We run crop-spraying crews for hill farms and orchards, where tractors cannot go and knapsack spraying is too slow.
We need a battery-powered agricultural spraying quadcopter drone that one operator can take out in a pick-up.

1. Volume: 3,000 a year.
2. Payload: 45 litres of spray mix (45 kg). The operator must see in flight how much is left.
3. Power: it must take our crews' battery pack: 51.8 V, 29 Ah, 300 A continuous, 11.8 kg, 305 mm high, 249 × 139 mm in plan. Each 139 mm wide side has an upright groove, 64 mm wide and 7 mm deep, closed 222 mm above the base. The pack has its own plug and two sprung latches. It is changed without tools.
4. Flight time: 0.1 hour on a pack, starting with a full tank and spraying.
5. Spray: at least 35 L/min in all. Droplet size is set from the remote control, from about 50 to 250 µm.
6. Transport: it must fit a space 1,300 × 1,100 mm and 950 mm high, with nothing taken off. One person makes it ready or packs it in two minutes without tools, on a slope of up to 8°.
7. Mass: at most 65 kg with the pack and an empty tank, for a two-person lift.
8. Sensing: trees and poles 30 m ahead, by day and night, and the height above ground.
9. Environment: outdoors, −10 to 45 °C, farm chemicals, dust, rain and a daily rinse with a hose.
10. Cost: aim for €7,000 at the works, without the pack.
11. Maker: an aircraft assembler with its own electronics line. It buys on the open market from moulders, foundries, forges, machine shops, sheet-metal and tube shops, composite makers and printing bureaus.

# The design

**1. What a full tank asks of four rotors**
I budget 54.6 kg empty. With 45 kg of mix, take-off is 99.6 kg, or 25 kgf a rotor. For gusts, one rotor must reach about twice that: 53 kgf, or 520 N.

The pack sets the rotor size. Propellers of 1,422 mm sweep 4 × π × 0.711² = 6.35 m². Ideal hover power is then 7.7 kW, and I allow 12.5 kW electrical. Hover power rises as diameter falls: 1,000 mm propellers would need 12.5 × 1.422 = 17.8 kW, or 343 A, which is more than the pack's 300 A.

**2. Motors that turn at propeller speed**
Hover takes about 15 N m at 1,700 rpm. A bought 138 × 25 mm outrunner gives 18 N m rated and 33 N m peak, so it drives the propeller directly. A smaller geared motor would add four gearboxes to seal against spray. A hollow 17 mm shaft runs in two 6003 bearings, 53 mm apart from middle to middle.

**3. Three metres of rotors in a pick-up bed**
Spread, the rotor axes cross the arms 1,672 mm apart across and 1,521 mm fore and aft. Each rotor is rolled 4° about its arm, so that its thrust helps the aircraft to turn. Seen from above, about 85 mm remains between tips. Plug-on arms would need connectors for 62 A in the spray, so the arms fold and their leads stay whole.

Arms on one level would block each other. I put the front pair 40 mm above the side beams' middle and the rear pair 40 mm below. The 50 mm tubes then pass with 30 mm between them, and one corner casting for each side, turned over, serves front and rear. The blades swing back along the arms on their own pivots.

**4. A fold that stays tight**
Peak thrust bends the arm by 520 × 0.765 = 398 N m at the pivot. The bushes' middles are 43.8 mm apart, so this puts 9.1 kN on each, or 95 MPa on 12 × 8 mm. They turn only by hand, under the arm's own weight.

Peak motor torque and the sideways part of the rolled thrust add up to 33 + 520 × sin 4° × 0.765 = 61 N m about the pivot. They pull the lock link with 61 / 0.0423 = 1.4 kN, and I size it for 3 kN. A lever draws the arm onto two polyurethane pads, which stand proud of a solid stop, and goes 9° past dead centre. The pads keep the link taut and take up wear, and a catch holds the lever. A plain locking pin would leave its clearance to rattle at every beat of the blades.

**5. Arms: cost beats half a kilogram**
The tube is 50 × 1.5 mm in 7075. At the root's cross-bolt holes the stress is 344 N m / 2,330 mm³ = 148 MPa, even if the bonded socket carries nothing. At the holes' edges it peaks near 3 × 128 = 384 MPa, under the alloy's yield of about 500 MPa; fatigue there must still be worked out. Rolled carbon tube would save about 0.6 kg on four arms. The mass limit does not need that, so the cost aim chooses aluminium.

**6. A frame of straight beams and four castings**
Side beams are 60 × 30 × 3 mm box and crossbeams 60 × 40 × 3 mm, bonded and screwed onto spigots of the corners. The corners hold fork, stop and lock anchor. I estimate 120 MPa in them, too much for A356 as cast, so they are heat-treated to T6, which yields at about 185 MPa; their fatigue life is open too. Gravity die casting allows that treatment. Pressure die castings tend to blister in it.

**7. Weighing the liquid**
A float shows one level only, and slopes and sloshing mislead it. The tank therefore rests on four 50 kg load cells. Keepers reach into its waist without touching and stop it after 1.5 mm of lift. A small float switch remains at the sump. The tank is rotationally moulded polyethylene, as a blow-moulding tool is hard to repay at 3,000 a year.

**8. Droplets set by speed, flow set by pumps**
Hydraulic nozzles tie droplet size to pressure and so to flow. Four spinning discs separate the two. At 10,000 rpm the 68 mm disc has a rim speed of 36 m/s. The discs hang under the rear arms, well behind the nose sensors.

Two small impeller pumps each give an estimated 20 L/min at 2 bar: 67 W of hydraulic power from a 200 W motor. Diaphragm pumps would pulse. Hoses of 9 mm bore carry 20 L/min at 5.2 m/s.

**9. Pack, current and leads**
The pack drops in behind the tank, on two rails that fill its grooves, onto a socket on the rear crossbeam. Spraying with a full tank takes 4 × 62 A for the arms, 16 A for the nozzles and 9 A for the nose and pumps: 273 A. Controllers rated at 80 A sit beside each motor, under finned lids.

The leads run inside arms and beams, AWG8 to the front arms and AWG6 to the rear, where the nozzles' leads share the bundle; the front pairs loop through the nose from one beam to the next. They pass the folds beside the bolts, in braid. The arms have no fuses, since a blown one would bring a quadcopter down. A short there is left to the pack's fuse, which must be shown to blow before a lead burns.

**10. Eyes and feet**
A 40 m lidar stands above the nose on a flanged stay. A rotating radar under the rear crossbar sweeps ahead, down and behind. When the front arms are folded first, the weight moves aft, so the rear skids touch the ground up to 391 mm from the middle and the front ones up to 335 mm.

**Making, at 3,000 a year**
- Beams, arm tubes and crossbars: sawn and drilled in jigs.
- Corners and motor mounts: gravity die-cast with draft, heat-treated, then milled at fits and seats.
- Arm roots, rotor bells and blade clamps: forged, then machined.
- Heat sinks, stator carriers and leg sockets: pressure die-cast.
- Blades: carbon-filled nylon moulded over a glass-filled nylon spar, as 13 mm is too thick to cool soundly in one shot.
- Covers, clips, caps and pump parts: injection-moulded, with even walls and draft.
- Nozzle bodies: turned.
- Deck, stay, keepers and brackets: laser-cut sheet, bent where needed.
- Bought: motors, pack, socket, sensors, valves, flow meter, load cells, seals and fasteners.

**Assembly and service**
1. Bond and screw the frame; add legs, clips, rails, load cells and rear box.
2. Fit the nose deck with its electronics.
3. Build motors and arms on the bench, hang the arms and set the lock links.
4. Fit nozzle hangers, harnesses and nozzles; plug in the controllers and close the pods.
5. Lower in the tank with its pumps; fit keepers and hoses.
6. Fit lidar, covers, propellers and pack.

For service, a controller unplugs once its lid is off, and the outlet filter comes out through the drain once its cap is off.

**Check against the brief**
- Volume: the processes suit 3,000 a year.
- 45 litres: 45.2 by estimate, with little to spare; to be tested by filling. Remaining load: weighed in flight; accuracy to be tested.
- Pack: its 139 mm fit the 151 mm between tank and crossbeam, and the 63 mm rails its 64 mm grooves. The places of its plug and latches are assumed; we need their drawing. Current: to be tested. 273 A is under 300 A, but thin air at 45 °C adds about 5 % to the rotors' power, and a heavier build could then pass the limit. At 59 kg it would: 265 × 1.05 + 25 = 303 A. The flight controller must therefore hold the steady sum to 300 A by slowing the pumps for about the first litre, but not the discs, which set the droplets; this limit has yet to be written. Each 1,000 m of altitude adds about 6 % more, so we must ask how high the farms lie and cut mass to suit. Tool-free change: to be tested.
- 0.1 hour: to be tested. 29 Ah / 273 A = 0.106 h with the tank kept full, but only 0.100 h at the 290 A of a 59 kg build; spraying lightens it.
- 35 L/min and droplet size: to be tested; I expect 38 to 40 L/min. At 10,000 rpm and 10 L/min a disc takes 0.167 × 35.6² = 212 W, above its motor's 200 W: this needs a stronger motor, or a flow nearer 35 L/min. At 85 % efficiency and 50 V, four such motors would draw 4 × 212 / 0.85 / 50 = 20 A, not the 16 A counted, so the current sums must then be redone.
- Transport space: met, about 1,165 × 970 × 820 mm with blades folded, inside 1,300 × 1,100 × 950 mm. Two minutes and the slope: to be tested; I expect 10°.
- 65 kg: not shown yet, but expected. The budget is 54.6 kg, but parts and wires add up to nearer 59 kg, which would raise the current to about 290 A; to be weighed.
- Sensing, temperature, chemicals, dust, rain and rinsing: to be tested.
- €7,000: not costed. Aluminium arms, moulded blades and shared corners serve it.

Trade-offs, with what must still be worked out and tried before release:
- The rear leads carry up to 265 × 1.05 / 4 = 70 A in a 59 kg build at 45 °C while the tank is nearly full. In their bundle AWG8 would bear only about 55 A continuously. AWG6 at equal heat bears 55 × √(13.3 / 8.4) = 69 A, for about 0.2 kg more and wider bungs and grommets; its temperature in flight must still be measured, and so must that of the front pairs, which carry as much in AWG8, though without the nozzles' leads beside them. If these run too hot, they need AWG6 as well.
- The pack must give 600 A for 10 s for 1.7 times the loaded weight, which its supplier must confirm. All four rotors cannot peak together.
- Warm, damp blades of glass-filled nylon alone could flutter from about 2,750 rpm, against a 2,470 rpm peak. Aviation usually asks 15 to 20 % of margin, not 11 %: for 1.2 × 2,470 = 2,964 rpm the blades need a compound (2,964 / 2,750)² = 1.16 times as stiff when warm and damp. So they are moulded in nylon with 30 % carbon fibre, over the glass-filled spar. Carbon-filled nylon is typically about twice as stiff along its fibres, and saves about 0.1 kg, but it gains less in twist; a whirl test with warm, damp blades must settle it.
- The loss of one rotor brings the aircraft down. The flight controller must then stop the other three, and keep every flight inside a mapped fence, neither of which is in the model yet; how far outside it people must stand is still missing, and has to be worked out from height and speed.

design.py (build123d, millimetres) builds the pieces and their assembly, and ends with product, the parts list, where each made piece names the folder of its shop programs. Its other words: bodies: what moves as one, the first standing still; joins: how the copies of a body hold; joints: a tree, each at 0 in the pose drawn; stops: copies that meet at the end of a range; loops: pins that close a linkage; order: each copy with the way it comes from, and how far; show: about six seconds of the product at work; bends: pressed aside as the other moves; limbs: a latch, tab or flap that bends as part of its piece; carries: the load of its use; yearly: how many are made in a year; spec: the ratings, loads, sizes and flows of such a product; drives: what moves each axis; tools: tool points with their payload; balances: it walks, flies, swims or balances; harnesses: wires and cables with their ends, holds and runs, cut to length. Part 1 of 5:

FILE: design.py
"""Agricultural spraying quadcopter, 45 litres. The nose points to -y; right is +x."""
import functools
import math

from build123d import *


X, Y, Z = Vector(1, 0, 0), Vector(0, 1, 0), Vector(0, 0, 1)
CUT = Mode.SUBTRACT
BOTH = (1, -1)
PITCH = {3: 0.5, 4: 0.7, 5: 0.8, 6: 1.0, 8: 1.25, 10: 1.5}
TAP_DRILL = {3: 2.5, 4: 3.3, 5: 4.2, 6: 5.0, 8: 6.8}
CLEAR = {3: 3.4, 4: 4.5, 5: 5.5, 6: 6.6}
RIVET_NUT_D, RIVET_NUT_L = 6, 7.5  # M4 in 3 mm walls
WALL = 2.5  # moulded covers
ROOT_FILLET, RIB_FILLET, WELL_FILLET = 1.3, 1, 0.6  # inside corners of mouldings: at walls, at ribs, and round screw heads
LEAD_IN, EDGE_BREAK = 0.5, 0.5
SHUT_OFF = 3  # degrees from the pull, where the halves of a tool close on each other
FOAM_T, FOAM_FITTED = 3, 2  # gaskets of closed-cell EPDM foam
RUBBER_GRIP = 0.4  # bushes and plugs are so much wider than their holes

# Frame
FRAME_Z = 580  # middle of the side beams
ARM_STEP = 40  # the front arms lie so far above it and the rear arms below, to stack when folded
FRONT_Z, REAR_Z = FRAME_Z + ARM_STEP, FRAME_Z - ARM_STEP
PIVOT_X, PIVOT_Y = 250, 269
BEAM_H, BEAM_WALL, BEAM_R = 60, 3, 4
SIDE_W, SIDE_X, SIDE_L = 30, 180, 490
CROSS_W, CROSS_L = 40, 328
BEAM_TOP, BEAM_UNDER, FRAME_END = FRAME_Z + BEAM_H / 2, FRAME_Z - BEAM_H / 2, PIVOT_Y + CROSS_W / 2
SIDE_SPIGOT, CROSS_SPIGOT, SPIGOT_PLAY, SPIGOT_R, SPIGOT_LEAD = 82, 60, 0.25, 2, 1.5  # epoxy fills the play in the raw box section
SIDE_SCREW_Y = (228, 172)
CROSS_SCREW_X = {1: (130, 112), -1: (152, 112)}  # on the face away from the side beams, and on the other
CABLE_HOLE_X, CABLE_HOLE_D, COAX_X = 72, 28, 157
END_SCREWS = [(x, z) for x in (-30, 30) for z in (-15, 15)]  # nose deck and rear tub
TOP_SCREWS = [(x, y) for x in (-47, 47) for y in (-9, 9)]  # lidar stay and battery socket
CLIP_SCREWS = [(y, z) for y in (-23, 23) for z in (-17, 17)]
CLIP_BASE, CLIP_WEB, CLIP_W, CLIP_REACH, HOSE_EYE = 3.5, 3, 26, 70, (12, -36)
RAIL_SCREWS = [(y, z) for y in (-40, -19) for z in (-17, 17)]  # ahead of the corner's spigot
RAIL_BASE, RAIL_W, RAIL_H, RAIL_WALL = 3.5, 64, 47, 3

# Arms and folding joints
ARM_ANGLE, ARM_L, ARM_D, ARM_WALL = 40, 765, 50, 1.5
FOLD = 90 + ARM_ANGLE
SOCKET_D = 50.4  # leaves a bond line of 0.2
TUBE_START, TUBE_L = 45, 550
BUNG_X, BUNG_Y, BUNG_L, BUNG_GRIP, BUNDLE_D = -182, 11, 10, 3, (13.2, 14.6)  # front and rear; a slit bung closes the tube's end behind the controller's lid
EAR_IN, EAR_OUT, EAR_R = 27, 37, 18
PIVOT_D, BUSH_D, KNUCKLE, ROOT_SLOT = 12, 14, 25.9, 15
ROOT_R, ROOT_SHOULDER, ROOT_END, ROOT_THROAT, ROOT_BORE, ROOT_BOLT_X, ROOT_BOSS = 28.5, 29, 125, 22, 42, 104, 31
ANCHOR, LEVER_AT, CRANK, PAST_CENTRE = (20, -42), (62, -45), 50, 9  # lock linkage, in the arm's frame: 0.28 of draw past centre
LUG, LEVER_LUG, LINK_SLOT, STOP_X, LEVER_L, LEVER_REST = 11.5, 13, 4.5, 3, 100, 80
STOP_GAP, STOP_PAD_D, STOP_PAD_L, STOP_SQUEEZE = 0.5, 5, 7, 0.8  # two pads stand proud of the flight stop and keep the link taut
CATCH_X, CATCH_W, CATCH_WALL, CATCH_Z, CATCH_T, CATCH_BARB, CATCH_Y, CATCH_TIP = 153, 10, 2.5, 11.8, 1.5, 1.9, -40.3, -52  # safety catch over the lever's tip

# Motor pod: origin on the arm's axis under the rotor, x outward
MOTOR_ROLL = 4
SLEEVE_R, SLEEVE_END, MOUNT_BOLT_X, MOUNT_NOSE = 28.5, -248, -195, 37
SLEEVE_SEAT = TUBE_START + TUBE_L - ARM_L
ESC_X, ESC_L, ESC_H, ESC_RIM, RIM_STOCK, LIMITER_D = -136, 172, 80, 50, 1.2, 6
ESC_SCREWS = [(x, y) for x in (-80, 80) for y in (-34, 34)]
ESC_BOARD, ESC_BOARD_SCREWS = (144, 68, 2), [(x, y) for x in (-67, 67) for y in (-29.5, 29.5)]
ESC_FEED, ESC_PHASE_X, ESC_PLUG = ((-19, 4.5), (-9.5, -2.5)), (8, 30, 52), (67.2, 0)  # bullet sockets and the signal plug
ESC_PHASE_Y, SOCKET_TAIL = 2.7, 4.5  # the sockets' tails end inside the board
SINK_T, FIN_H, FIN_PITCH, FINS, PAD_T = 3.5, 12, 11, 9, 0.5
MOUNT_TOP, MOUNT_UNDER, PAD_Z, PILOT_D, LEAD_X, LEAD_HOLE, PORT_D = 32, 26.5, -36, 44, -65, 20, 10
MOTOR_PCD, MOTOR_SCREW_ANGLES = 80, (60, 120, 240, 300)
STATOR_D, STATOR_H, STATOR_Z, STATOR_BORE, SLOTS, POLES = 138, 25, 80, 92, 36, 42
CARRIER_R, CARRIER_TOP = 48, STATOR_Z + STATOR_H
SHAFT_D, BEARING_D, BEARING_W, BEARING_Z = 17, 35, 10, (42, 95)  # two 6003 bearings
SHAFT_END, GROOVE_D, GROOVE_W, SHAFT_HEAD, SHAFT_HEAD_H = 37, 16.2, 1.1, 24, 5  # groove for DIN 471 17 x 1
BELL_D, RING_BORE, RING_Z, BELL_Z, BELL_TOP, HUB_Z, HUB_PCD, PRELOAD_GAP = 149, 144, 75, 110, 120, 126, 38, 0.8
BOWL = [(54, -32), (71, -17), (82, 10), (85, 34), (76, 58), (73, 72)]
BOWL_WALL, BOWL_SCREWS = 2.6, [(0, CARRIER_R, 50), (31, 32, -14)]
FOOT_D, FOOT_X = 76, 16

# Propellers
PROP_R, BLADE_PIVOT, BLADE_ROOT, BLADE_EYE, SLEEVE_D, WASHER_T, CLAMP_T = 711, 47, 14, 21, 12, 1.5, 7
BLADE_Z = HUB_Z + CLAMP_T + WASHER_T + BLADE_ROOT / 2
BLADE = [(72, 41, 0, 13.4), (88, 43, 3, 13.4), (112, 52, 12, 13.4), (150, 72, 18, 13), (205, 84, 18, 12.5), (290, 82, 15.5, 11),
         (400, 73, 11.5, 9), (520, 62, 8.8, 6.8), (620, 51, 7.4, 4.9), (680, 43, 6.8, 3.5), (PROP_R, 34, 6.5, 2.4)]  # radius, chord, angle, thickness
THICK_FORWARD = 0.8  # thickest at 22 % of the chord; even so, glass-filled blades could flutter from 2,750 rpm when warm and damp
SPAR_NOSE, SPAR_SHARE, SPAR_ENDS = 3, 0.37, (0.82, 0.82, 0.82, 0.82, 0.8, 0.78, 0.7, 0.58, 0.4)  # behind the leading edge; share of the thickness, and of the chord
SPAR_EYE = BLADE_EYE - 2.4
SPAR_TAB_Y, SPAR_TAB_W, SPAR_TAB_H = 3.5, 7.4, 4.6  # carries the spar's gate out to the heel, a free face
SPAR = [(r, chord, angle, SPAR_SHARE * thick, SPAR_NOSE / chord, end) for (r, chord, angle, thick), end in zip(BLADE, SPAR_ENDS)]
CAMBER = 0.055  # 25 kgf at 1,700 rpm and 53 kgf at 2,470
BLADE_HEADINGS = (-2, -35, 1, -45)  # front right, front left, rear left, rear right
STOW_SPLAY, CLEAR_SPLAY = 16, 33  # the folded blades stand off their arm, and further at the rear while a front arm passes

# Nozzles: origin on top of the body
NOZZLE_X, HANGER_SCREW, HANGER_H, HANGER_FLANGE, HANGER_TOP, SKIRT_H, SKIRT_R = (0, -232), 10.5, 103, 4, 4.4, 11, 33.8
TEE_X = sum(NOZZLE_X) / 2
NOZZLE_NECK, NOZZLE_D, NOZZLE_STEP, NOZZLE_H, NOZZLE_BORE, NOZZLE_FLOOR = 62, 70, 42, 97, 37, 82
FEED_R, FEED_D, FEED_L, CAP_SCREW_R, NOZZLE_SCREW_ANGLES, NOZZLE_MOTOR_SCREW = 25, 9, 9, 22, (60, 180, 300), 12.5
FEED_CAP_H, DISC_Z, DISC_D, VANE_H, DISC_HUB = 11, -119, 68, 4, 8
WEEP_D = 3  # drains the motor's pocket into a flute
JOURNAL_D, SPINDLE_D, SPINDLE_FLAT, SEAL_D, SEAL_W = 8, 6, 2, 16, 7  # shaft seal 8 x 16 x 7
SHOULDER_WASHER, NUT_WASHER = (12, 6.4, 1.6), (9, 4.3, 0.8)  # ISO 7089, on both sides of a plastic hub
HOSE_D, HOSE_Z, VALVE_MOUTH, HOSE_CLIP_X, HOSE_CLIP_R = 12, -58, 66, (205, 420), 35
PUSH_IN_D, PUSH_IN_L, PUSH_IN_BORE = 19, 18, 7.8  # push-in port for 12 x 9 hose

# Landing gear: heights lie in the leaning plane of the loop
LEG_D, LEG_WALL, LEG_R, LEG_LEAN, SKID_X = 28, 2, 56, 9, 262
LEG_Y, LEG_H = sum(SIDE_SCREW_Y) / 2, 536
LEG_RAKE, LEG_KNEES, LEG_FOOT, LEG_ARCH = 32, {-1: 378, 1: 468}, 163, (124, 92)  # front, rear: with both front arms folded it stands on 10 degrees
LEG_TOES = {end: LEG_Y + knee * math.tan(math.radians(LEG_RAKE)) for end, knee in LEG_KNEES.items()}
LEG_PATH = [(end * u, v) for end, toe in LEG_TOES.items() for u, v in (
    (LEG_Y, LEG_H), (LEG_Y, LEG_KNEES[end]), (toe, 0), (toe - LEG_FOOT, 0), (toe - LEG_FOOT - LEG_ARCH[0], LEG_ARCH[1]))[::-end]][::-1]
LEG_SOCKET_DEPTH, LEG_BOLT, LEG_FLANGE, LEG_FLAT = 40, 26, 4.5, 19
BAR_D, BAR_WALL, BAR_HEIGHTS, BAR_GAP = 20, 1.5, {-1: 325, 1: 235}, 17  # front, rear
TEE_L, TEE_T, TEE_PEG, TEE_SCREWS = 62, 4.3, 42, [(25, 19), (23, -19)]
RADAR_W, RADAR_D, RADAR_DROP, RADAR_BOLT_X, RADAR_SCREW_Y, BRACKET_W = 112, 76, 68, 35, 10, 36
SHEET_T, SHEET_R = 2, 3

# Tank and pumps
TANK_WALL, TANK_FRONT, TANK_BACK, TANK_CHEEK, TANK_HALF, TANK_WIDE = 3, -243, 97, 116, 159, 210
TANK_FLOOR, TANK_SHOULDER, TANK_BROW, TANK_TOP, GROOVE_Y = 307, 622, 684, 766, -211
ROOF_SLOPE = 0.28  # the tank's roof carries on from the hood's
BACK_RIBS, RIB_DEPTH = (-105, -35, 35, 105), 12  # swages that keep the back wall off the battery
WAIST_DEPTH, WAIST_H, KEEPER_T, KEEPER_GAP, BUTTON_H = 12, 20, 3, 1.5, 4  # the keepers stop the tank before it leaves its buttons
BULGE_ROOM = 6  # between keeper and waist, for the swell of the full tank
NECK_X, NECK_Y, NECK_D, NECK_BORE, NECK_SEAT, NECK_TOP = 68, -90, 110, 97, 744, 768
NECK_PILOT, NECK_FLANGE, NECK_FOOT, CAP_PITCH, RUN_OUT = 3.5, 5, 3, 3, 4.6
SUMP_HALF, SUMP_L, SUMP_Z, DRAIN_D, DRAIN_BORE, DRAIN_Z = 42, 100, 238, 58, 50, 216
CELL_Y, CELL_SCREWS, CELL_BUTTON, CELL_HOLE_Y = (-130, 40), (-27, -13), 20, -45
PUMP_Z, PUMP_SCREW, PUMP_GASKET, CASING_H, OUTLET_Z, OUTLET_L, PLATE_T, PUMP_L, INLET_D = 275, 23, 1.6, 19, 10, 50, 3, 71, 22
PUMP_SCREWS = [(a * PUMP_SCREW, b * PUMP_SCREW) for a in BOTH for b in BOTH]
GUARD_Z, GUARD_W, GUARD_HOLE, GUARD_SCREW_Y = 217, 92, 74, 15
METER_Z, METER_SCREW, METER_PORT_X, METER_PORT_Y, METER_INLET, METER_OUTLET = 436, 46, 19, -17, 52, 42
LEVEL_AT = (-12, NECK_Y - SUMP_L / 2, 286)

# Battery bay for a 249 x 139 x 305 pack, and the rear box
BATTERY, BATTERY_Y, BATTERY_Z = (249, 139, 305), 175, 385
SOCKET_Z, SOCKET_H, TAB_X, TAB_Y, TAB_Z = REAR_Z + BEAM_H / 2, 30, 16, 304, 588
BOX_PLAN = [(200, FRAME_END, 6), (200, 328, 12), (142, 402, 14)]
BOX_FLOOR, BOX_RIM, BOX_DRAFT, BOX_LIP = 503, 616, 0.6, 4
BOX_EARS = [(s * x, y, s * a) for s in BOTH for x, y, a in ((70, 409, 0), (176.5, 369.5, -52), (66, 281.5, 180), (150, 281.5, 180))]  # place, and turn from +y
BUS_BOARD, BUS_AT = (250, 90, 2), (0, 346, 513)
BUS_SCREWS = [(x, y) for x in (-118, 118) for y in (-39, 39)]
BUS_PLUGS = {"nozzles": (-47, -21, 21, 47), "controllers": (98, -98, -72, 72), "row": 31, "trunk": (102, -33), "link": (44, -33), "radar": (-100, -34), "battery": (0, 31)}
TERMINAL_H, BUSBAR_W, BUSBAR_T = 6.5, 20, 3
TERMINALS = {"feed": ((TAB_X, -8), (-TAB_X, -8)), 0: ((108, 12), (108, -14)), 1: ((-108, 12), (-108, -14)),
             2: ((-60, 4), (-84, 4)), 3: ((60, 4), (84, 4)), "second feed": ((TAB_X, 11), (-TAB_X, 11))}  # plus and minus on the bus board, by arm
RADAR_HOLE, REAR_AERIAL, BEAM_PORT_D, BEAM_PORT_Z = (-165, 312), (-146, 358), 18, (568.5, 592.5)

# Nose
HEAD_Y, RIM_AT, RIM_SLOPE, HOOD_UNDER = -490, (0, -300, 532), 7.5, 480
HEAD = [(93, 470), (90, 612, 60), (60, 658, 60), (47, 688, 60), (42.5, 718)]
FACE_AT, FACE_LEAN, WINDOW_HALF, WINDOW_TOP, FRAME_H = (0, -566, 497), 8, 29, 620, 1.5
CHEEK_X, CHEEK_SWEEP = 40, 0.3
HOOD_SCREWS, HOOD_SEAT = [(s * x, y) for s in BOTH for x, y in ((112, -366), (52, -425))], 625
TRAY_SCREWS = [(s * x, y) for s in BOTH for x, y in ((96, -330), (62, -462))]
TRAY_FRONT, TRAY_FLOOR, LAMP_X, LAMP_Z, LAMP_D, LAMP_THREAD = -544, 449, 47, 475, 34, 20
TRAY_DRAIN, FRONT_AERIAL = (24, -522, TRAY_FLOOR), (0, -523, TRAY_FLOOR)
DECK_Z, DECK_T, DECK_R, DECK_FLANGE, DECK_HOLE = 545, 3, 4, 645, (0, 576)
DECK_PLAN = [(150, -335), (120, -378), (84, -392), (66, -500), (36, -545)]
STAY_Z, LIDAR_D, LIDAR_TOP, LIDAR_POST_X = FRONT_Z + BEAM_H / 2, 78, 820, 22
CAMERA_Y, CAMERA_SCREW = -525, 10
HUB_BOARD, HUB_Y, HUB_SCREWS = (164, 62, 1.6), -345, [(x, y) for x in (-77, 77) for y in (-26, 26)]
FC_BOARD, FC_Y, FC_SCREWS = (76, 68, 1.6), -434, [(x, y) for x in (-33.5, 33.5) for y in (-29.5, 29.5)]
HUB_PLUGS = {"trunk": (60, 16), "link": (58, -2), "flight": (0, -22), "payload": (0, 3), "computer": (24, -24), "lamp": (62, -24), "cells": (75, 4), "status": (73, -13)}
FC_PLUGS = {"hub": (0, 28), "radio": (-16, 28), "antennas": ((22, 18), (-28, 18))}
BOARD_LIFT, CASE_WALL, DAMPER_D, DAMPER_H = 6, 1.8, 8, 8  # both boards lie in one sealed case
FC_LIFT = CASE_WALL + DAMPER_H
CASE_GATE, GATE_HOLE_D = (0, -380), 8  # a hole in the deck clears the stub of the tray's sprue
CASE_RIM, COVER_RIM, COVER_SEAT, CASE_H, SEAL_Z, SEAL_SQUEEZE, SEAL_LIP = 26, 36, 40, 52, DECK_HOLE[1] - DECK_Z, 0.6, 1.6
CASE_VENT, CASE_VENT_D, VENT_PATCH = (60, HUB_Y), 4, (10, 0.3)  # lets the barometer feel the outside air
CASE_POSTS = [(s * x, y, s * a) for s in BOTH for x, y, a in ((56, -304, 0), (56, -386, 180), (50, -452, -90))]  # place, and turn from +y
COMPUTER, COMPUTER_Y, RADIO, RADIO_Y, UNIT_EAR = (84, 50, 34), -356, (56, 46, 16), -434, 3.4  # under the deck
POST_X, POST_D, POST_H, POST_FOOT = 165, 47, 86, 3.5


def sin(angle):
    return math.sin(math.radians(angle))


def cos(angle):
    return math.cos(math.radians(angle))


def tan(angle):
    return math.tan(math.radians(angle))


def polar(r, angle, z=0):
    return Vector(r * cos(angle), r * sin(angle), z)


def heading(v):
    return math.degrees(math.atan2(v.Y, v.X))


# Sketches: an outline is a list of corners (u, v) or (u, v, radius)

def rect(u0, u1, v0, v1, r=0):
    return [(u0, v0, r), (u1, v0, r), (u1, v1, r), (u0, v1, r)]


def centred(w, h, r=0):
    return rect(-w / 2, w / 2, -h / 2, h / 2, r)


def hexagon(flats):
    return [tuple(polar(flats / 2 / cos(30), a))[:2] for a in range(0, 360, 60)]


def left_right(half):
    return [*half, *[(-p[0], *p[1:]) for p in half[::-1]]]


def up_down(half):
    return [*half, *[(p[0], -p[1], *p[2:]) for p in half[::-1]]]


def shifted(corners, by, closed=False):
    """The line that runs to the left of these corners."""
    points, out = [Vector(*c[:2]) for c in corners], []
    for k, (p, c) in enumerate(zip(points, corners)):
        a, b = p - points[k - 1], points[(k + 1) % len(points)] - p
        if not closed:
            a, b = (b if k == 0 else a), (a if k == len(points) - 1 else b)
        a, b = a.normalized(), b.normalized()
        q = p + Z.cross(a + b) * (by / (1 + a.dot(b)))
        out.append((q.X, q.Y, max(c[2] - math.copysign(1, a.cross(b).Z) * by, 0.3) if c[2:] and c[2] else 0))
    return out


def inset(corners, by):
    area = sum(p[0] * q[1] - q[0] * p[1] for p, q in zip(corners, [*corners[1:], corners[0]]))
    return shifted(corners, by if area > 0 else -by, closed=True)


def sketch(corners, way="z", level=0):
    """A face across x (u, v = y, z), across y (x, z) or across z (x, y)."""
    points = [Vector({"x": (level, u, v), "y": (u, level, v), "z": (u, v, level)}[way]) for u, v, *_ in corners]
    bends = []
    for k, (p, c) in enumerate(zip(points, corners)):
        a, b = (points[k - 1] - p).normalized(), (points[(k + 1) % len(points)] - p).normalized()
        r, half = c[2] if c[2:] else 0, a.get_angle(b) / 2
        bends.append((p + a * (r / tan(half)), p + (a + b).normalized() * (r / sin(half) - r), p + b * (r / tan(half))) if r else (p,))
    edges = []
    for this, after in zip(bends, [*bends[1:], bends[0]]):
        if len(this) == 3:
            edges.append(Edge.make_three_point_arc(*this))
        if (after[0] - this[-1]).length > 1e-5:
            edges.append(Edge.make_line(this[-1], after[0]))
    return Face(Wire(edges))


def strip(middle, t, r=SHEET_R):
    """The section of bent sheet along its middle line."""
    line = [middle[0], *[(*p, r + t / 2) for p in middle[1:-1]], middle[-1]]
    return shifted(line, t / 2) + shifted(line, -t / 2)[::-1]


# Features, added to the part that is being built

def pad(corners, way, start, end, draft=0, mode=Mode.ADD):
    """An extrusion that narrows by its draft from start to end."""
    if draft:
        loft([sketch(corners, way, start), sketch(inset(corners, abs(end - start) * tan(draft)), way, end)], ruled=True, mode=mode)
    else:
        extrude(sketch(corners, way, start), end - start, dir={"x": X, "y": Y, "z": Z}[way], mode=mode)


def boss(at, along, d, length, draft=0, mode=Mode.ADD):
    plane = Plane(Vector(at), z_dir=along)
    add(Solid.make_cone(d / 2, d / 2 - length * tan(draft), length, plane) if draft else Solid.make_cylinder(d / 2, length, plane), mode=mode)


def well(at, along, d, length, draft):
    """The room for a screw's head: it widens from its rounded floor."""
    cone = Solid.make_cone(d / 2, d / 2 + length * tan(draft), length)
    add(Plane(Vector(at), z_dir=along) * cone.fillet(WELL_FILLET, cone.edges().group_by(Axis.Z)[0]), mode=CUT)


def lead_in(at, along, d):
    boss(at, along, d + 2 * LEAD_IN, 2 * LEAD_IN, 45, CUT)


def turned(profile, mode=Mode.ADD):
    """A revolve of (radius, z) about z."""
    revolve(sketch(profile, "y"), Axis.Z, mode=mode)


def bore(at, along, d, depth, **more):
    return {"at": Vector(at), "along": Vector(along), "d": d, "depth": depth, **more}


def tapped(at, along, m, depth, through=False):
    depth += 2.2 * PITCH[m] * through
    return bore(at, along, TAP_DRILL[m], depth + (1.6 if through else 3) * PITCH[m], tap=m, tap_depth=depth)


def drill(holes):
    tools = []
    for h in holes:
        r, deep = h["d"] / 2, h["depth"]
        wide, long = h.get("tap", h.get("ream", 0)) / 2, h.get("tap_depth", deep - 0.5)
        mouth = [(wide, 0), (wide, long), (r, long)] if wide else [(r, 0)]
        shape = Solid.revolve(sketch([(0, 0), *mouth, (r, deep), (0, deep + 0.6 * r)], "y"), 360, Axis.Z)
        tools.append(Plane(h["at"], z_dir=h["along"]) * shape)
    add(tools, mode=CUT)


def faceted(facets, wall, radius):
    """A convex body, the same on both sides of x = 0, behind its facets (a point, the outward normal), with rounded edges."""
    with BuildPart() as body:
        Box(3000, 3000, 3000)
        for (x, y, z), (a, b, c) in facets:
            for s in BOTH if a else (1,):
                split(bisect_by=Plane((s * x, y, z), z_dir=(s * a, b, c)).offset(-wall), keep=Keep.BOTTOM)
        fillet(body.edges(), radius - wall)
    return body.part


def seat(at, out=Z):
    """The place of a fastener whose head or body stands out this way."""
    return Plane(Vector(at), z_dir=out).location


def spot(place, *point):
    return (place * Pos(*point)).position


def way(place, direction):
    return spot(place, direction) - place.position


# Centre frame

SIDE_BEAM_HOLES = [
    *[bore((0, e * y, s * BEAM_H / 2), -s * Z, CLEAR[5], 5) for e in BOTH for y in SIDE_SCREW_Y for s in BOTH],
    *[bore((0, y - e * d, s * BEAM_H / 2), -s * Z, RIVET_NUT_D, 5) for e, y in zip(BOTH, CELL_Y) for d in CELL_SCREWS for s in BOTH],
    *[bore((0, CELL_HOLE_Y, s * BEAM_H / 2), -s * Z, PORT_D, 5) for s in BOTH],
    *[bore((SIDE_W / 2, y, z), -X, RIVET_NUT_D, 5) for y, z in CLIP_SCREWS],
    *[bore((-SIDE_W / 2, BATTERY_Y + y, z), X, RIVET_NUT_D, 5) for y, z in RAIL_SCREWS]]
CROSSBEAM_HOLES = [
    *[bore((e * x, 0, s * BEAM_H / 2), -s * Z, CLEAR[5], 5) for e in BOTH for s in BOTH for x in CROSS_SCREW_X[s]],
    *[bore((e * COAX_X, 0, BEAM_H / 2), -Z, 6, 5) for e in BOTH],
    *[bore((x, y, s * BEAM_H / 2), -s * Z, RIVET_NUT_D, 5) for x, y in TOP_SCREWS for s in BOTH],
    *[bore((x, -CROSS_W / 2, z), Y, RIVET_NUT_D, 5) for x, z in END_SCREWS]]


def make_side_beam():
    with BuildPart() as beam:
        pad(centred(SIDE_W, BEAM_H, BEAM_R), "y", -SIDE_L / 2, SIDE_L / 2)
        pad(inset(centred(SIDE_W, BEAM_H, BEAM_R), BEAM_WALL), "y", -SIDE_L / 2, SIDE_L / 2, mode=CUT)
        drill(SIDE_BEAM_HOLES)
    return beam.part


def make_crossbeam():
    with BuildPart() as beam:
        pad(centred(CROSS_W, BEAM_H, BEAM_R), "x", -CROSS_L / 2, CROSS_L / 2)
        pad(inset(centred(CROSS_W, BEAM_H, BEAM_R), BEAM_WALL), "x", -CROSS_L / 2, CROSS_L / 2, mode=CUT)
        for s in BOTH:
            boss((s * CABLE_HOLE_X, 0, 0), -Y, CABLE_HOLE_D, CROSS_W, mode=CUT)
        drill(CROSSBEAM_HOLES)
    return beam.part


# The corner stands on the fold's axis, as at the front right
CROSS_FACE, SIDE_FACE, SIDE_MID = CROSS_L / 2 - PIVOT_X, PIVOT_Y - SIDE_L / 2, SIDE_X - PIVOT_X
SPIGOT_H = BEAM_H / 2 - BEAM_WALL - SPIGOT_PLAY
CROSS_PLUG = centred(CROSS_W - 2 * (BEAM_WALL + SPIGOT_PLAY), 2 * SPIGOT_H, SPIGOT_R)
SIDE_PLUG = [(SIDE_MID + u, v - ARM_STEP, r) for u, v, r in centred(SIDE_W - 2 * (BEAM_WALL + SPIGOT_PLAY), 2 * SPIGOT_H, SPIGOT_R)]
ANCHOR_AT = spot(Rot(0, 0, -ARM_ANGLE), *ANCHOR)
FORK_LEAD, FORK_DEPTH, FORK_BACK, EAR_FACE, ANCHOR_SLOT, CORNER_BACK = 1, -25, -11, -14, -22, -13
EAR = [(-12, -21.5, 0), (EAR_R, -15, 14), (EAR_R, 15, 14), (-24, 25, 0)]
CORNER_MOUTH = rect(SIDE_MID - 11, SIDE_MID + 11, -ARM_STEP - 25, -ARM_STEP + 24, 4)
BULKHEAD, POCKET_FILLET = (-62, -47), 2  # the bulkhead closes the channel, and ties both ears to the side beam
CABLE_WAY = [bore((FORK_DEPTH, 2, 4), -X, d, FORK_DEPTH - end) for d, end in ((22, BULKHEAD[0] - 3), (25, BULKHEAD[1]))]  # through it, countersunk on the side that flexes
CORNER_POCKETS = [
    (CORNER_BACK, [(-160, -20), (-94, -20, 4), (-85, -8, 4), (BULKHEAD[0], -8, 4), (BULKHEAD[0], 18, 5), (-100, 18, 8), (-112, 20, 8), (-160, 20)]),
    (FORK_BACK, up_down([(30, 25.6), (FORK_DEPTH - 3, 25.6, 5), (BULKHEAD[1], 18, 6)]))]  # floor and outline, each side of the bulkhead
CORNER_HOLES = [
    *[tapped((x - PIVOT_X, 0, s * SPIGOT_H), -s * Z, 5, 7, True) for s in BOTH for x in CROSS_SCREW_X[s]],
    *[tapped((SIDE_MID, PIVOT_Y - y, s * SPIGOT_H - ARM_STEP), -s * Z, 5, 7, True) for s in BOTH for y in SIDE_SCREW_Y],
    bore((COAX_X - PIVOT_X, 0, SPIGOT_H), -Z, 6, 11),
    bore(ANCHOR_AT + Z * 12, -Z, 6, 10), tapped(ANCHOR_AT - Z * LINK_SLOT, -Z, 5, 7, True)]


@functools.cache
def corner_casting():
    front, half = -CROSS_W / 2, BEAM_H / 2
    with BuildPart() as corner:
        pad([(CROSS_FACE, -70), (-54, -70, 4), (-54, -38.5, 6), (EAR_R + 1, -38.5), (EAR_R + 1, 38.5), (-40, 38.5, 10), (-56, half, 10), (CROSS_FACE, half)], "y", front, SIDE_FACE, 1)
        pad(rect(CROSS_FACE - CROSS_SPIGOT, CROSS_FACE + 4, -28.2, 28.2), "y", front, 17.6, 1)
        pad(inset(SIDE_PLUG, -1.9), "y", SIDE_FACE, SIDE_FACE + SIDE_SPIGOT, 1)
        pad(rect(CROSS_FACE, CROSS_FACE + 3, -29, 29), "y", front, -front)  # shoulder for the crossbeam
        for floor, outline in CORNER_POCKETS:
            with BuildPart(mode=Mode.PRIVATE) as pocket:
                pad(outline, "y", floor, SIDE_FACE + 0.01, -1)
                fillet(pocket.edges().group_by(Axis.Y)[0], POCKET_FILLET)
            add(pocket.part, mode=CUT)
        pad(rect(FORK_DEPTH - 1, 30, -25.3, 25.3), "y", front - 1, FORK_BACK + POCKET_FILLET, -1, CUT)
        for end in (front - 1, SIDE_FACE + SIDE_SPIGOT + 1):  # cable way out of the side beam
            pad(rect(SIDE_MID - 7.5, SIDE_MID + 7.5, -ARM_STEP - 19.5, -ARM_STEP + 19.5, 4), "y", SIDE_FACE, end, -1, CUT)
        pad(CORNER_MOUTH, "y", SIDE_FACE - 4.5, front - 1, -1, CUT)
        with BuildPart(mode=Mode.PRIVATE) as lug:  # anchor of the lock, and the flight stop
            pad(rect(-50, 10, -LUG - 0.3, LUG + 0.3), "y", front, -60, 1)
            pad([(-45, front), (FORK_DEPTH - 1, front), (STOP_X + 0.8, -45), (STOP_X + 0.5, -56), (-24, -56, 10)], "z", -20, 20, mode=Mode.INTERSECT)
            pad(rect(ANCHOR_SLOT + 1.2, 10, 1.2 - LINK_SLOT, LINK_SLOT - 1.2), "y", front, -60, -1, CUT)
        add(lug.part)
    return corner.part


@functools.cache
def make_corner_a():
    with BuildPart() as corner:
        add(corner_casting())
        for plug, along, start, s, length in ((CROSS_PLUG, "x", CROSS_FACE, -1, CROSS_SPIGOT), (SIDE_PLUG, "y", SIDE_FACE, 1, SIDE_SPIGOT)):
            with BuildPart(mode=Mode.PRIVATE) as stock:
                nose = start + s * (length - SPIGOT_LEAD)
                pad(inset(plug, -8), along, start, nose + s * 8)
                pad(plug, along, start, nose, mode=CUT)
                pad(plug, along, nose, nose + s * SPIGOT_LEAD, 45, CUT)
            add(stock.part, mode=CUT)
        pad(rect(FORK_DEPTH, 30, -EAR_IN, -15), "y", -30, 30, mode=CUT)
        pad(rect(FORK_DEPTH, 30, 15, EAR_IN), "y", -30, 30, mode=CUT)
        for s in BOTH:
            pad(rect(EAR_FACE, 30, s * EAR_OUT, s * 45), "y", -30, 30, mode=CUT)
            pad([*EAR, (30, 25), (30, -21.5)], "z", s * 20, s * 45, mode=CUT)
        pad(rect(STOP_X, 10, -60, -40), "z", -15, 15, mode=CUT)
        pad(rect(ANCHOR_SLOT, 10, -60, -15), "z", -LINK_SLOT, LINK_SLOT, mode=CUT)
        drill(CABLE_WAY)
        Cylinder(PIVOT_D / 2, 90, mode=CUT)
        for s in BOTH:
            lead_in((0, 0, s * EAR_OUT), -s * Z, PIVOT_D)
            pad([(EAR_R - FORK_LEAD, s * EAR_IN), (EAR_R, s * (EAR_IN + FORK_LEAD)), (EAR_R, s * EAR_IN)], "y", -30, 30, mode=CUT)
        drill(CORNER_HOLES)
    return corner.part


def mirrored(piece, plane):
    with BuildPart() as other:
        mirror(piece, about=plane)
    return other.part


def make_corner_b():
    return mirrored(make_corner_a(), Plane.YZ)


CLIP_SEAT = PIVOT_X - SIDE_X - SIDE_W / 2
BUFFER_D, BUFFERS = 8, [(CLIP_SEAT + 9, 0, s * 12.8) for s in BOTH]  # the arm squeezes them by 1.8 as it passes


@functools.cache
def stowage_clip_body():
    with BuildPart() as clip:
        pad(rect(-1, CLIP_BASE + 0.2, -29, 29), "y", 0, 30, 0.6)
        pad(rect(CLIP_REACH - 3.5, CLIP_REACH, -13, 13), "y", 0, CLIP_W / 2, 1)
        for s in BOTH:
            r = ARM_D / 2 + 4
            pad([(CLIP_REACH, s * (ARM_STEP - r)), (CLIP_SEAT - r, s * (ARM_STEP - r), r), (CLIP_SEAT - r, s * (ARM_STEP + r), r), (CLIP_REACH, s * (ARM_STEP + r))], "y", 0, CLIP_W / 2, 1)
            pad([(1, s * 21), (29, s * 37), (29, s * 40.5), (1, s * 24.5)], "y", 0, 11, 1)
        for at in BUFFERS:
            boss(at, Y, BUFFER_D + 3.8, CLIP_W / 2, 1)
        fillet(clip.edges().filter_by(Edge.is_interior), ROOT_FILLET)
        pad(up_down([(1, 28), (34, 54), (CLIP_SEAT, 30), (CLIP_REACH - 2, 13)]), "y", 0, CLIP_WEB / 2)
        fillet(clip.edges().filter_by_position(Axis.Y, 1, CLIP_WEB).filter_by(Edge.is_interior), RIB_FILLET)
        boss((HOSE_EYE[0], 0, HOSE_EYE[1]), Y, HOSE_D + 6, 7, 1)
        for s in BOTH:
            r = ARM_D / 2 + 0.2
            pad(rect(CLIP_SEAT - ARM_D / 2, 120, s * ARM_STEP - r, s * ARM_STEP + r, r), "y", 0, 14, -1, CUT)
        boss((HOSE_EYE[0], 0, HOSE_EYE[1]), Y, HOSE_D + 0.3, 12, -1, CUT)
        for at in BUFFERS:
            boss(at, Y, BUFFER_D + 0.05, 14, -0.6, CUT)
        split(bisect_by=Plane.YZ)
        mirror(about=Plane.XZ)
    return clip.part


def make_stowage_clip():
    with BuildPart() as clip:
        add(stowage_clip_body())
        for y, z in CLIP_SCREWS:
            boss((0, y, z), X, CLEAR[4], 2 * CLIP_BASE, mode=CUT)
    return clip.part


def make_battery_rail():
    """An open box under the pack's middle; z points from the side beam to the battery"""
    box = centred(RAIL_W, BEAM_H - 6, 6)
    with BuildPart() as rail:
        pad(rect(RAIL_SCREWS[0][0] - 7, RAIL_W / 2 + 2, 1 - BEAM_H / 2, BEAM_H / 2 - 1, 5), "z", 0, RAIL_BASE, 1)
        pad(box, "z", 0, RAIL_H, 0.6)
        pad(inset(box, RAIL_WALL), "z", RAIL_H, RAIL_BASE, 0.6, CUT)
        flange, floor = rail.faces().filter_by(Axis.Z).group_by(Axis.Z)[1].sort_by(SortBy.AREA)
        fillet(floor.edges() + flange.inner_wires()[0].edges(), ROOT_FILLET)
        with Locations(*RAIL_SCREWS):
            Hole(CLEAR[4] / 2)
    return rail.part


KEEPER = rect(TANK_HALF - WAIST_DEPTH + BULGE_ROOM - SIDE_X, 13, -14, 14, 4)
KEEPER_HOLES = [(0, y - sum(CELL_SCREWS) / 2) for y in CELL_SCREWS]


def make_tank_keeper():
    """Reaches into the tank's waist without touching it, so that the load cells carry all of the weight"""
    with BuildPart() as keeper:
        pad(KEEPER, "z", 0, KEEPER_T)
        with Locations(*KEEPER_HOLES):
            Hole(CLEAR[4] / 2)
    return keeper.part


# Folding joint: x runs out along the arm, which folds toward +y

STOP_FACE = [spot(Rot(0, 0, ARM_ANGLE), STOP_X + STOP_GAP, y) for y in (-43, -62)]
STOP_WAY = polar(1, ARM_ANGLE)
STOP_PADS = [spot(Rot(0, 0, ARM_ANGLE), STOP_X - STOP_SQUEEZE, -50.5, s * 8.3) for s in BOTH]
ROOT_SLOT_FLOOR, ROOT_BANDS = -31, (48, 62)
LUG_STOCK, LUG_CUT = 1, (20, 90)  # the forged lug is faced for the lever's fork
ROOT_HOLES = [bore((ROOT_BOLT_X, 0, ROOT_BOSS), -Z, 5.1, 10), tapped((ROOT_BOLT_X, 0, -ROOT_BOSS), Z, 5, 7, True),
              *[tapped((*LEVER_AT, s * LEVER_LUG), -s * Z, 5, LEVER_LUG - LINK_SLOT, True) for s in BOTH]]


@functools.cache
def root_forging():
    bands = [(x + dx, ROOT_R + rise, 2) for x in ROOT_BANDS for dx, rise in ((-4, 0), (-2, 1.5), (2, 1.5), (4, 0))]
    with BuildPart() as root:
        revolve(sketch([(ROOT_SHOULDER - 1, 0), (ROOT_SHOULDER + 1, ROOT_R, 5), *bands, (112, ROOT_R, 3), (115, 30.5, 2), (ROOT_END + 4, 30.5), (ROOT_END + 4, 0)], "y"), Axis.X)
        for s in BOTH:
            split(bisect_by=Plane((ROOT_END + 2.7, 0, 0), z_dir=(-1, 0, -s * tan(3))))
            pad(up_down([(ROOT_SHOULDER + 0.3, 25), (-20.5, 18, 16)]), "z", 0, s * 27, 3)
            pad(up_down([(36, 26), (20, 23.4)]), "z", 0, s * 23, 3)
            pad([(18, -19), (45, -51.4, 6), (70, -56, 8), (82, -19)], "z", 0, s * (LEVER_LUG + LUG_STOCK), 3)
            boss((ROOT_BOLT_X, 0, s * 20), s * Z, 15, ROOT_BOSS - 20, 5)
    return root.part


def make_arm_root():
    with BuildPart() as root:
        add(root_forging())
        for s in BOTH:
            pad(rect(-30, ROOT_SHOULDER - 1, s * KNUCKLE, s * 40), "y", -40, 40, mode=CUT)
            pad(rect(*LUG_CUT, -60, ROOT_SLOT_FLOOR), "z", s * LEVER_LUG, s * 20, mode=CUT)
        pad(rect(-30, ROOT_THROAT, -ROOT_SLOT, ROOT_SLOT), "y", -40, 40, mode=CUT)  # cable way
        pad(rect(*LUG_CUT, -60, ROOT_SLOT_FLOOR), "z", -LINK_SLOT, LINK_SLOT, mode=CUT)
        with BuildSketch(Plane.XY.offset(-ROOT_SLOT)):  # flight stop
            SlotArc(Edge.make_line(*[p - STOP_WAY * 5 for p in STOP_FACE]), 10)
        extrude(amount=60, mode=CUT)
        revolve(sketch([(ROOT_THROAT - 1, 0), (ROOT_THROAT - 1, ROOT_BORE / 2), (TUBE_START, ROOT_BORE / 2), (TUBE_START, SOCKET_D / 2),
                        (ROOT_END - 0.8, SOCKET_D / 2), (ROOT_END, SOCKET_D / 2 + 0.8), (ROOT_END, 40), (140, 40), (140, 0)], "y"), Axis.X, mode=CUT)
        Cylinder(BUSH_D / 2, 60, mode=CUT)
        for s, at in zip(BOTH, STOP_PADS):
            lead_in((0, 0, s * KNUCKLE), -s * Z, BUSH_D)
            boss(at, STOP_WAY, STOP_PAD_D, STOP_PAD_L, mode=CUT)
        drill(ROOT_HOLES)
    return root.part


PIVOT_FLATS, PIVOT_HEAD, PIVOT_SHANK, PIVOT_THREAD, PIVOT_L = 17, 4, 70.5, 73.5, 88


def make_pivot_bolt():
    with BuildPart() as bolt:
        r = PIVOT_D / 2 - 0.02
        turned([(0, 0), (r, 0), (r, -PIVOT_SHANK), (4.5, -PIVOT_SHANK - 1.5), (4.5, -PIVOT_THREAD), (5, -PIVOT_THREAD), (5, 1 - PIVOT_L), (4, -PIVOT_L), (0, -PIVOT_L)])
        pad(hexagon(PIVOT_FLATS), "z", 0, PIVOT_HEAD)
    return bolt.part


LEVER_HOLES = [*[bore((0, 0, s * 19), -s * Z, 5.8, 8, ream=6.05) for s in BOTH],
               bore((CRANK, 0, LUG), -Z, 6, 9), tapped((CRANK, 0, -LUG), Z, 5, LUG - LINK_SLOT, True)]
LEVER_SHUT = heading(Vector(LEVER_AT) - Vector(ANCHOR)) + PAST_CENTRE
REST_H = (-ARM_D / 2 - LEVER_AT[1] - (LEVER_REST + 2.8) * sin(LEVER_SHUT)) / cos(LEVER_SHUT)


def lever_casting():
    with BuildPart() as lever:
        for s in BOTH:
            pad(up_down([(LEVER_L, 11.4, 6), (42, 11.4, 8), (24, 18.8, 8), (-7, 18.8, 1), (-7, 13.2, 1), (21, 13.2, 5), (39, LINK_SLOT, 5), (64, LINK_SLOT, 2)]), "y", 0, s * 7, 1.5)
        pad(up_down([(LEVER_L + 1, 2), (68, 2.5, 10), (57, 6.8, 8), (-6.8, 6.8, 6.8)]), "z", -20, 20, mode=Mode.INTERSECT)
        boss((LEVER_REST, 0, 0), Y, 5.6 + 2 * REST_H * tan(2), REST_H, 2)  # rests on the tube, past centre
    return lever.part


def make_lock_lever():
    with BuildPart() as lever:
        add(lever_casting())
        drill(LEVER_HOLES)
    return lever.part


CATCH_ROOT, CATCH_OPEN = -25.5, 8


def make_lever_catch():
    """A collar bonded on the tube. The closing lever cams its hook aside; a thumb bends it back to unlock."""
    back = CATCH_Z + CATCH_T
    hook = [(-23, CATCH_Z), (CATCH_Y, CATCH_Z), (CATCH_Y, CATCH_Z - CATCH_BARB), (CATCH_Y - 0.8, CATCH_Z - CATCH_BARB), (CATCH_Y - 5, CATCH_Z), (CATCH_TIP, CATCH_Z + 2),
            (CATCH_TIP, back + 2), (CATCH_Y - 5, back), (CATCH_ROOT - 1, back, 2), (-21, back + 3.5)]
    with BuildPart() as catch:
        for s in BOTH:
            boss((0, 0, 0), s * X, ARM_D + 2 * CATCH_WALL + 0.3, CATCH_W / 2, 1)
            pad(hook, "x", 0, s * CATCH_W / 2, 0.6)
        for s in BOTH:
            boss((0, 0, 0), s * X, ARM_D + 0.2, CATCH_W / 2, -0.6, CUT)
    return catch.part


CRANK_PIN = Vector(LEVER_AT) + polar(CRANK, LEVER_SHUT)
LINK = CRANK_PIN - Vector(ANCHOR)
EYE_BAR, EYE_ENDS = (12, 8), (-26, 7)
STUD_HALF, STUD_HEX, STUD_FLATS, STUD_PLAIN, STUD_PITCHES = 29, 5, 8, 7, (PITCH[5], 0.5)  # a turn of the stud sets the link by 0.3


def eye_holes(pitch):
    return [bore((0, 0, EYE_BAR[1] / 2), -Z, 5.8, 11, ream=6.05), bore((EYE_ENDS[0], 0, 0), X, 5 - pitch, 16.4, tap=5, tap_depth=14, pitch=pitch)]


def link_end(pitch):
    with BuildPart() as eye:
        pad(centred(*EYE_BAR), "x", *EYE_ENDS)
        drill(eye_holes(pitch))
    return eye.part


def make_link_eye():
    return link_end(STUD_PITCHES[0])


def make_anchor_eye():
    return link_end(STUD_PITCHES[1])


def stud_end(s):
    return [(2, s * STUD_HALF), (2.5, s * (STUD_HALF - 0.5)), (2.5, s * STUD_HEX)]


def make_link_stud():
    with BuildPart() as stud:
        turned([(0, STUD_HALF), *stud_end(1)[:2], *stud_end(-1)[1::-1], (0, -STUD_HALF)])
        pad(hexagon(STUD_FLATS), "z", -STUD_HEX, STUD_HEX)
    return stud.part


def tube_holes(hand):
    """Cross bolts at both ends, and the way out for the inner nozzle's cable, which is plugged on the front arms."""
    up, x = way(Rot(-hand * MOTOR_ROLL, 0, 0), Z), ARM_L - TUBE_START
    return [bore((ROOT_BOLT_X - TUBE_START, 0, ARM_D / 2), -Z, 5.1, ARM_D + 2), bore(X * (x + MOUNT_BOLT_X) + up * ARM_D / 2, -up, 5.1, ARM_D + 2),
            bore(X * (x + NOZZLE_X[1]) - up * ARM_D / 2, up, PORT_D, 6)]


def arm_tube(hand):
    with BuildPart() as tube:
        with BuildSketch(Plane.YZ):
            Circle(ARM_D / 2)
            Circle(ARM_D / 2 - ARM_WALL, mode=CUT)
        extrude(amount=TUBE_L)
        drill(tube_holes(hand))
    return tube.part


def make_arm_tube_a():
    return arm_tube(1)


def make_arm_tube_b():
    return arm_tube(-1)


# Motor mount, with the tub of the speed controller on its side

MOTOR_SCREWS = [polar(MOTOR_PCD / 2, a) for a in MOTOR_SCREW_ANGLES]
PLATE_EDGE, PAD_HALF = -CARRIER_R - 0.6, 17
MOUNT_STEP = ESC_X + ESC_L / 2 + 0.6  # a low ledge at the tub's end carries the step in the die's parting
PILOT_DRAIN_Y, PILOT_DRAIN_D = 17, 6  # on the pod's low side: what runs down the hollow shaft leaves into the open bowl

MOUNT_HOLES = [
    bore((SLEEVE_END - 2, 0, 0), X, SOCKET_D, SLEEVE_SEAT - SLEEVE_END + 2),
    *[bore(p + Z * MOUNT_TOP, -Z, CLEAR[6], 8) for p in MOTOR_SCREWS], bore((0, PILOT_DRAIN_Y, MOUNT_TOP), -Z, PILOT_DRAIN_D, 7.5),
    *[tapped((ESC_X + x, -ESC_RIM, z), Y, 4, 10) for x, z in ESC_SCREWS],
    *[tapped((x + s * HANGER_SCREW, 0, PAD_Z), Z, 5, 11.2, True) for x in NOZZLE_X for s in BOTH],
    *[bore((x, 0, PAD_Z), Z, PORT_D, 14) for x in NOZZLE_X],
    tapped((TEE_X, 0, PAD_Z), Z, 5, 6), tapped((MOUNT_BOLT_X, 0, PAD_Z), Z, 5, 11.2, True), bore((MOUNT_BOLT_X, 0, ROOT_BOSS), -Z, 5.1, 9),
    *[tapped((BOWL_SCREWS[1][0], s * BOWL_SCREWS[1][1], BOWL_SCREWS[1][2]), -s * Y, 4, 8) for s in BOTH],
    bore((MOUNT_NOSE + 1, 0, 6), -X, PORT_D, 96)]


def trough(start, end):
    """A half-round hollow that opens toward -y."""
    with BuildPart() as hollow:
        pad([(-31, -25.6), (25, -24.6, 24.6), (25, 24.6, 24.6), (-31, 25.6)], "x", start - 1, end + 1)
        pad([(start - 0.5, -31), (end + 0.5, -31), (end - 0.5, 26), (start + 0.5, 26)], "z", -30, 30, mode=Mode.INTERSECT)
    return hollow.part


@functools.cache
def mount_casting():
    x0, x1 = ESC_X - ESC_L / 2, ESC_X + ESC_L / 2
    with BuildPart() as room:
        loft([sketch(rect(x0 + 4, x1 - 4, -23, 23, 3), "y", 3), sketch(rect(x0 + 3.5, x1 - 3.5, -36.5, 36.5, 3), "y", -24),
              sketch(rect(x0 + 3, x1 - 3, -37, 37, 3), "y", -ESC_RIM - 2)], ruled=True)
        boss((SLEEVE_END, 0, 0), X, 2 * SLEEVE_R, SLEEVE_SEAT + 4 - SLEEVE_END, mode=CUT)
        pad(rect(x0, SLEEVE_SEAT + 3, -40, 40), "y", 5, -14, 1, CUT)
        for x, z in ESC_SCREWS:
            pad(rect(ESC_X + x * 1.05 - 9, ESC_X + x * 1.05 + 9, z * 1.12 - 9, z * 1.12 + 9, 5), "y", 4, -ESC_RIM - 3, 1, CUT)
        add(trough(SLEEVE_SEAT + 3, x1 - 4.5))
    with BuildPart() as mount:
        boss((SLEEVE_END - 3, 0, 0), X, 2 * SLEEVE_R, 300)
        pad([(SLEEVE_END - 1.2, 0), (SLEEVE_END - 0.6, -30), (MOUNT_NOSE - 0.9, -30), (MOUNT_NOSE - 0.3, 0), (MOUNT_NOSE - 0.9, 30), (SLEEVE_END - 0.6, 30)], "z", -30, 30, mode=Mode.INTERSECT)
        loft([sketch(rect(x0 + 0.1, x1 - 0.1, -27, 27, 6), "y", 6), sketch(rect(x0 - 0.5, x1 + 0.5, -40.5, 40.5, 6), "y", -24),
              sketch(rect(x0, x1, -ESC_H / 2, ESC_H / 2, 6), "y", -ESC_RIM - RIM_STOCK)], ruled=True)
        pad(rect(SLEEVE_END - 0.9, x0 + 8, -29.1, 29.1), "y", -24, 0, 1)
        loft([sketch(rect(x1 - 8, MOUNT_NOSE, -28.7, 29.1, 3), "y", 0), sketch(rect(x1 - 8, MOUNT_NOSE - 0.5, -29.2, 28.6, 3), "y", -24)], ruled=True)
        loft([sketch(rect(x1 - 8, MOUNT_STEP + 24 * tan(SHUT_OFF), 27, 29.3), "y", 0), sketch(rect(x1 - 8, MOUNT_STEP, 27, 29.8), "y", -24)], ruled=True)
        with BuildPart(mode=Mode.PRIVATE) as plate:
            pad(left_right([(52, 26.2), (52, 32.6), (0.5, 33.6)]) + [(0, 25.2)], "x", -60, 60)
            boss((0, 0, 0), Z, 2 * CARRIER_R, 40, mode=Mode.INTERSECT)
        add(plate.part)
        for x in NOZZLE_X:
            pad(rect(max(x - PAD_HALF, SLEEVE_END - 1), x + PAD_HALF, PAD_Z - 1.2, -20, 1), "y", -24, 8, 1)
        pad(rect(NOZZLE_X[1] - 12, x0 - 2, -32.5, -25.5, 2), "y", -24, -13, 2, CUT)
        for x, z in ((TEE_X, PAD_Z - 1.2), (MOUNT_BOLT_X, PAD_Z - 1.2), (MOUNT_BOLT_X, ROOT_BOSS + 1.2)):
            pad(rect(x - 6.5, x + 6.5, z, z * 0.6, 1), "y", -19, 6, 1.5)
        add(room.part, mode=CUT)
        boss((SLEEVE_END - 2, 0, 0), X, 49.2, SLEEVE_SEAT + 6 - SLEEVE_END, 1, CUT)
        boss((SLEEVE_END - 2, 0, 0), X, SOCKET_D + 2.6, 4, 25, CUT)  # lead-in
        add(trough(x1 + 1.5, MOUNT_NOSE - 4.5), mode=CUT)
        x, y, z = BOWL_SCREWS[1]
        for s in BOTH:
            boss((x, 23.5, z), s * Y, 10.5, y - s * 23.5, 1)
    return mount.part


@functools.cache
def make_motor_mount_a():
    with BuildPart() as mount:
        add(mount_casting())
        split(bisect_by=Plane((0, -ESC_RIM, 0), z_dir=Y))  # faced for the gasket
        pad(rect(PLATE_EDGE, 60, -60, 60), "z", MOUNT_TOP, 45, mode=CUT)
        boss((0, 0, MOUNT_TOP), -Z, PILOT_D, 2.5, mode=CUT)
        boss((LEAD_X, 0, 45), -Z, LEAD_HOLE, 25, mode=CUT)
        boss((MOUNT_BOLT_X, 0, ROOT_BOSS), Z, 11, 10, mode=CUT)
        for p in MOTOR_SCREWS:
            boss(p + Z * MOUNT_UNDER, -Z, 11, 10, mode=CUT)
        pad(rect(-260, 60, -10, 10), "z", PAD_Z, -45, mode=CUT)
        pad(rect(-30, 30, -26, 0), "z", PAD_Z, -45, mode=CUT)
        boss((NOZZLE_X[1], 0, PAD_Z), -Z, 40, 10, mode=CUT)
        drill(MOUNT_HOLES)
    return mount.part


def make_motor_mount_b():
    return mirrored(make_motor_mount_a(), Plane.XZ)


SINK_HOLES = [*[bore((x, y, SINK_T), -Z, CLEAR[4], 6) for x, y in ESC_SCREWS], *[tapped((x, y, 0), Z, 3, 6.5) for x, y in ESC_BOARD_SCREWS]]


def heat_sink_casting():
    with BuildPart() as sink:
        pad(centred(ESC_L, ESC_H, 6), "z", 0, SINK_T, 2)
        for k in range(FINS):
            x = ESC_BOARD_SCREWS[-1][0] - k * FIN_PITCH
            pad(rect(x - 1.6, x + 1.6, -38.5, 38.5, 1.2), "z", SINK_T, SINK_T + FIN_H, 2)
        pad(rect(-60, -28, -38.5, 38.5, 5), "z", SINK_T, SINK_T + FIN_H, 10)  # guard band ahead of the fins
        fillet([e for w in sink.faces().filter_by(Axis.Z).sort_by(Axis.Z)[1].inner_wires() for e in w.edges()], 0.8)
        for x, y in ESC_BOARD_SCREWS:
            boss((x, y, SINK_T), Z, 6.8, 7, 2)
        pad(rect(-57, -31, -35.5, 35.5, 3.5), "z", 0, FIN_H + 1, 9, CUT)
    return sink.part


def make_heat_sink():
    with BuildPart() as sink:
        add(heat_sink_casting())
        drill(SINK_HOLES)
    return sink.part


def controller_gasket_window():
    x, y = ESC_SCREWS[-1]
    return left_right(up_down([(x - 6, y + 2.5, 1), (x - 6, y - 6, 5), (x + 2.5, y - 6, 1)]))


def make_controller_gasket():
    """It holds a spacer sleeve round each screw"""
    with BuildPart() as gasket:
        pad(centred(ESC_L, ESC_H, 6), "z", 0, FOAM_T)
        pad(controller_gasket_window(), "z", 0, FOAM_T, mode=CUT)
        with Locations(*ESC_SCREWS):
            Hole(LIMITER_D / 2)
    return gasket.part


def bare_board(size, screws):
    with BuildPart() as board:
        with BuildSketch():
            RectangleRounded(*size[:2], 3)
            with Locations(*screws):
                Circle(1.6, mode=CUT)
        extrude(amount=size[2])
    return board.part


def make_speed_controller_board():
    with BuildPart() as board:
        add(bare_board(ESC_BOARD, ESC_BOARD_SCREWS))
        with Locations(*ESC_FEED, *[(x, ESC_PHASE_Y) for x in ESC_PHASE_X]):
            Hole(SOCKET_TAIL / 2)
    return board.part


# Motor, in the pod's frame

CARRIER_HOLES = [*[tapped(p + Z * MOUNT_TOP, Z, 6, 16.5) for p in MOTOR_SCREWS],
                 *[tapped((0, s * CARRIER_R, BOWL_SCREWS[0][2]), -s * Y, 4, 7.5) for s in BOTH],
                 *[bore(polar(CARRIER_R, a + 18, 37), -polar(1, a + 18), 6, 8) for a in range(0, 360, 60)]]  # every cell drains into the open bowl
CARRIER_SKIN = [(STATOR_BORE / 2 - 0.55, CARRIER_TOP), (STATOR_BORE / 2 - 0.05, CARRIER_TOP - 0.5), (STATOR_BORE / 2 - 0.05, STATOR_Z), (CARRIER_R, STATOR_Z), (CARRIER_R, MOUNT_TOP)]
CARRIER_PILOT = [(PILOT_D / 2 - 0.55, MOUNT_TOP - 2), (PILOT_D / 2 - 0.05, MOUNT_TOP - 1.5), (PILOT_D / 2 - 0.05, MOUNT_TOP)]
CARRIER_WAIST, BEARING_SEAT = 15.5, BEARING_D - 0.02  # N6: the seat grips up to 80 degrees


@functools.cache
def carrier_casting():
    top, foot = CARRIER_TOP + 0.5, MOUNT_TOP - 0.5
    with BuildPart() as rib:
        pad(rect(19, 45, -1.8, 1.8), "z", 33, 96, 0.7)
    with BuildPart() as carrier:
        turned([(17.1, foot - 2), (22.4, foot - 2), (22.6, foot), (49.2, foot), (48.5, STATOR_Z + 0.5), (46.9, STATOR_Z + 0.5), (46.5, top), (44, top),
                (42.8, 34.5, 1.5), (21.4, 34.5, 1.5), (20.2, top), (17.1, top), (16.8, BEARING_Z[1] + 0.5), (15.1, BEARING_Z[1] + 0.5),
                (14.4, BEARING_Z[0] + BEARING_W - 0.5), (16.6, BEARING_Z[0] + BEARING_W - 0.5)])
        with PolarLocations(0, 6, 30):
            add(rib.part)
        for p in MOTOR_SCREWS:
            boss(p + Z * 33, Z, 12, 23, 1.5)
            boss(p + Z * foot, Z, 3.8, 18, 1.5, CUT)
    return carrier.part


def make_stator_carrier():
    r, low = BEARING_SEAT / 2, BEARING_Z[0] + BEARING_W
    with BuildPart() as carrier:
        add(carrier_casting())
        turned([*CARRIER_SKIN, *CARRIER_PILOT[::-1], (r + 0.5, MOUNT_TOP - 2), (r, MOUNT_TOP - 1.5), (r, low), (CARRIER_WAIST, low), (CARRIER_WAIST, BEARING_Z[1]),
                (r, BEARING_Z[1]), (r, CARRIER_TOP - 0.5), (r + 0.5, CARRIER_TOP)], Mode.INTERSECT)
        drill(CARRIER_HOLES)
    return carrier.part


PROP_SCREWS = [polar(HUB_PCD / 2, a) for a in range(45, 360, 90)]
BELL_HOLES = [tapped(p + Z * HUB_Z, -Z, 6, 13, True) for p in PROP_SCREWS]
BELL_NOSE, BELL_PARTING = CARRIER_TOP + PRELOAD_GAP, 117


@functools.cache
def bell_forging():
    with BuildPart() as window:
        for z in (BELL_TOP + 2, BELL_Z):
            pad(up_down([(32, 11, 4), (56, 26, 5), (64, 10, 30)]), "z", BELL_PARTING, z, -5)
    with BuildPart() as bell:
        turned([(0, BELL_NOSE - 0.8), (11, BELL_NOSE - 0.8), (12, 113, 2), (25, 113, 2), (27, 115.5, 2), (68, 115.5, 2), (69, BELL_Z - 3.8), (BELL_D / 2 + 0.6, BELL_Z - 3.8),
                (BELL_D / 2 + 1.3, BELL_PARTING), (BELL_D / 2 + 1, BELL_TOP), (28, BELL_TOP, 2), (26, HUB_Z + 0.8), (0, HUB_Z + 0.8)])
        with PolarLocations(0, 6, 30):
            add(window.part, mode=CUT)
    return bell.part


BELL_RIM = [(RING_BORE / 2 - 0.55, BELL_Z - 3), (RING_BORE / 2 - 0.05, BELL_Z - 2.5), (RING_BORE / 2 - 0.05, BELL_Z), (BELL_D / 2, BELL_Z)]
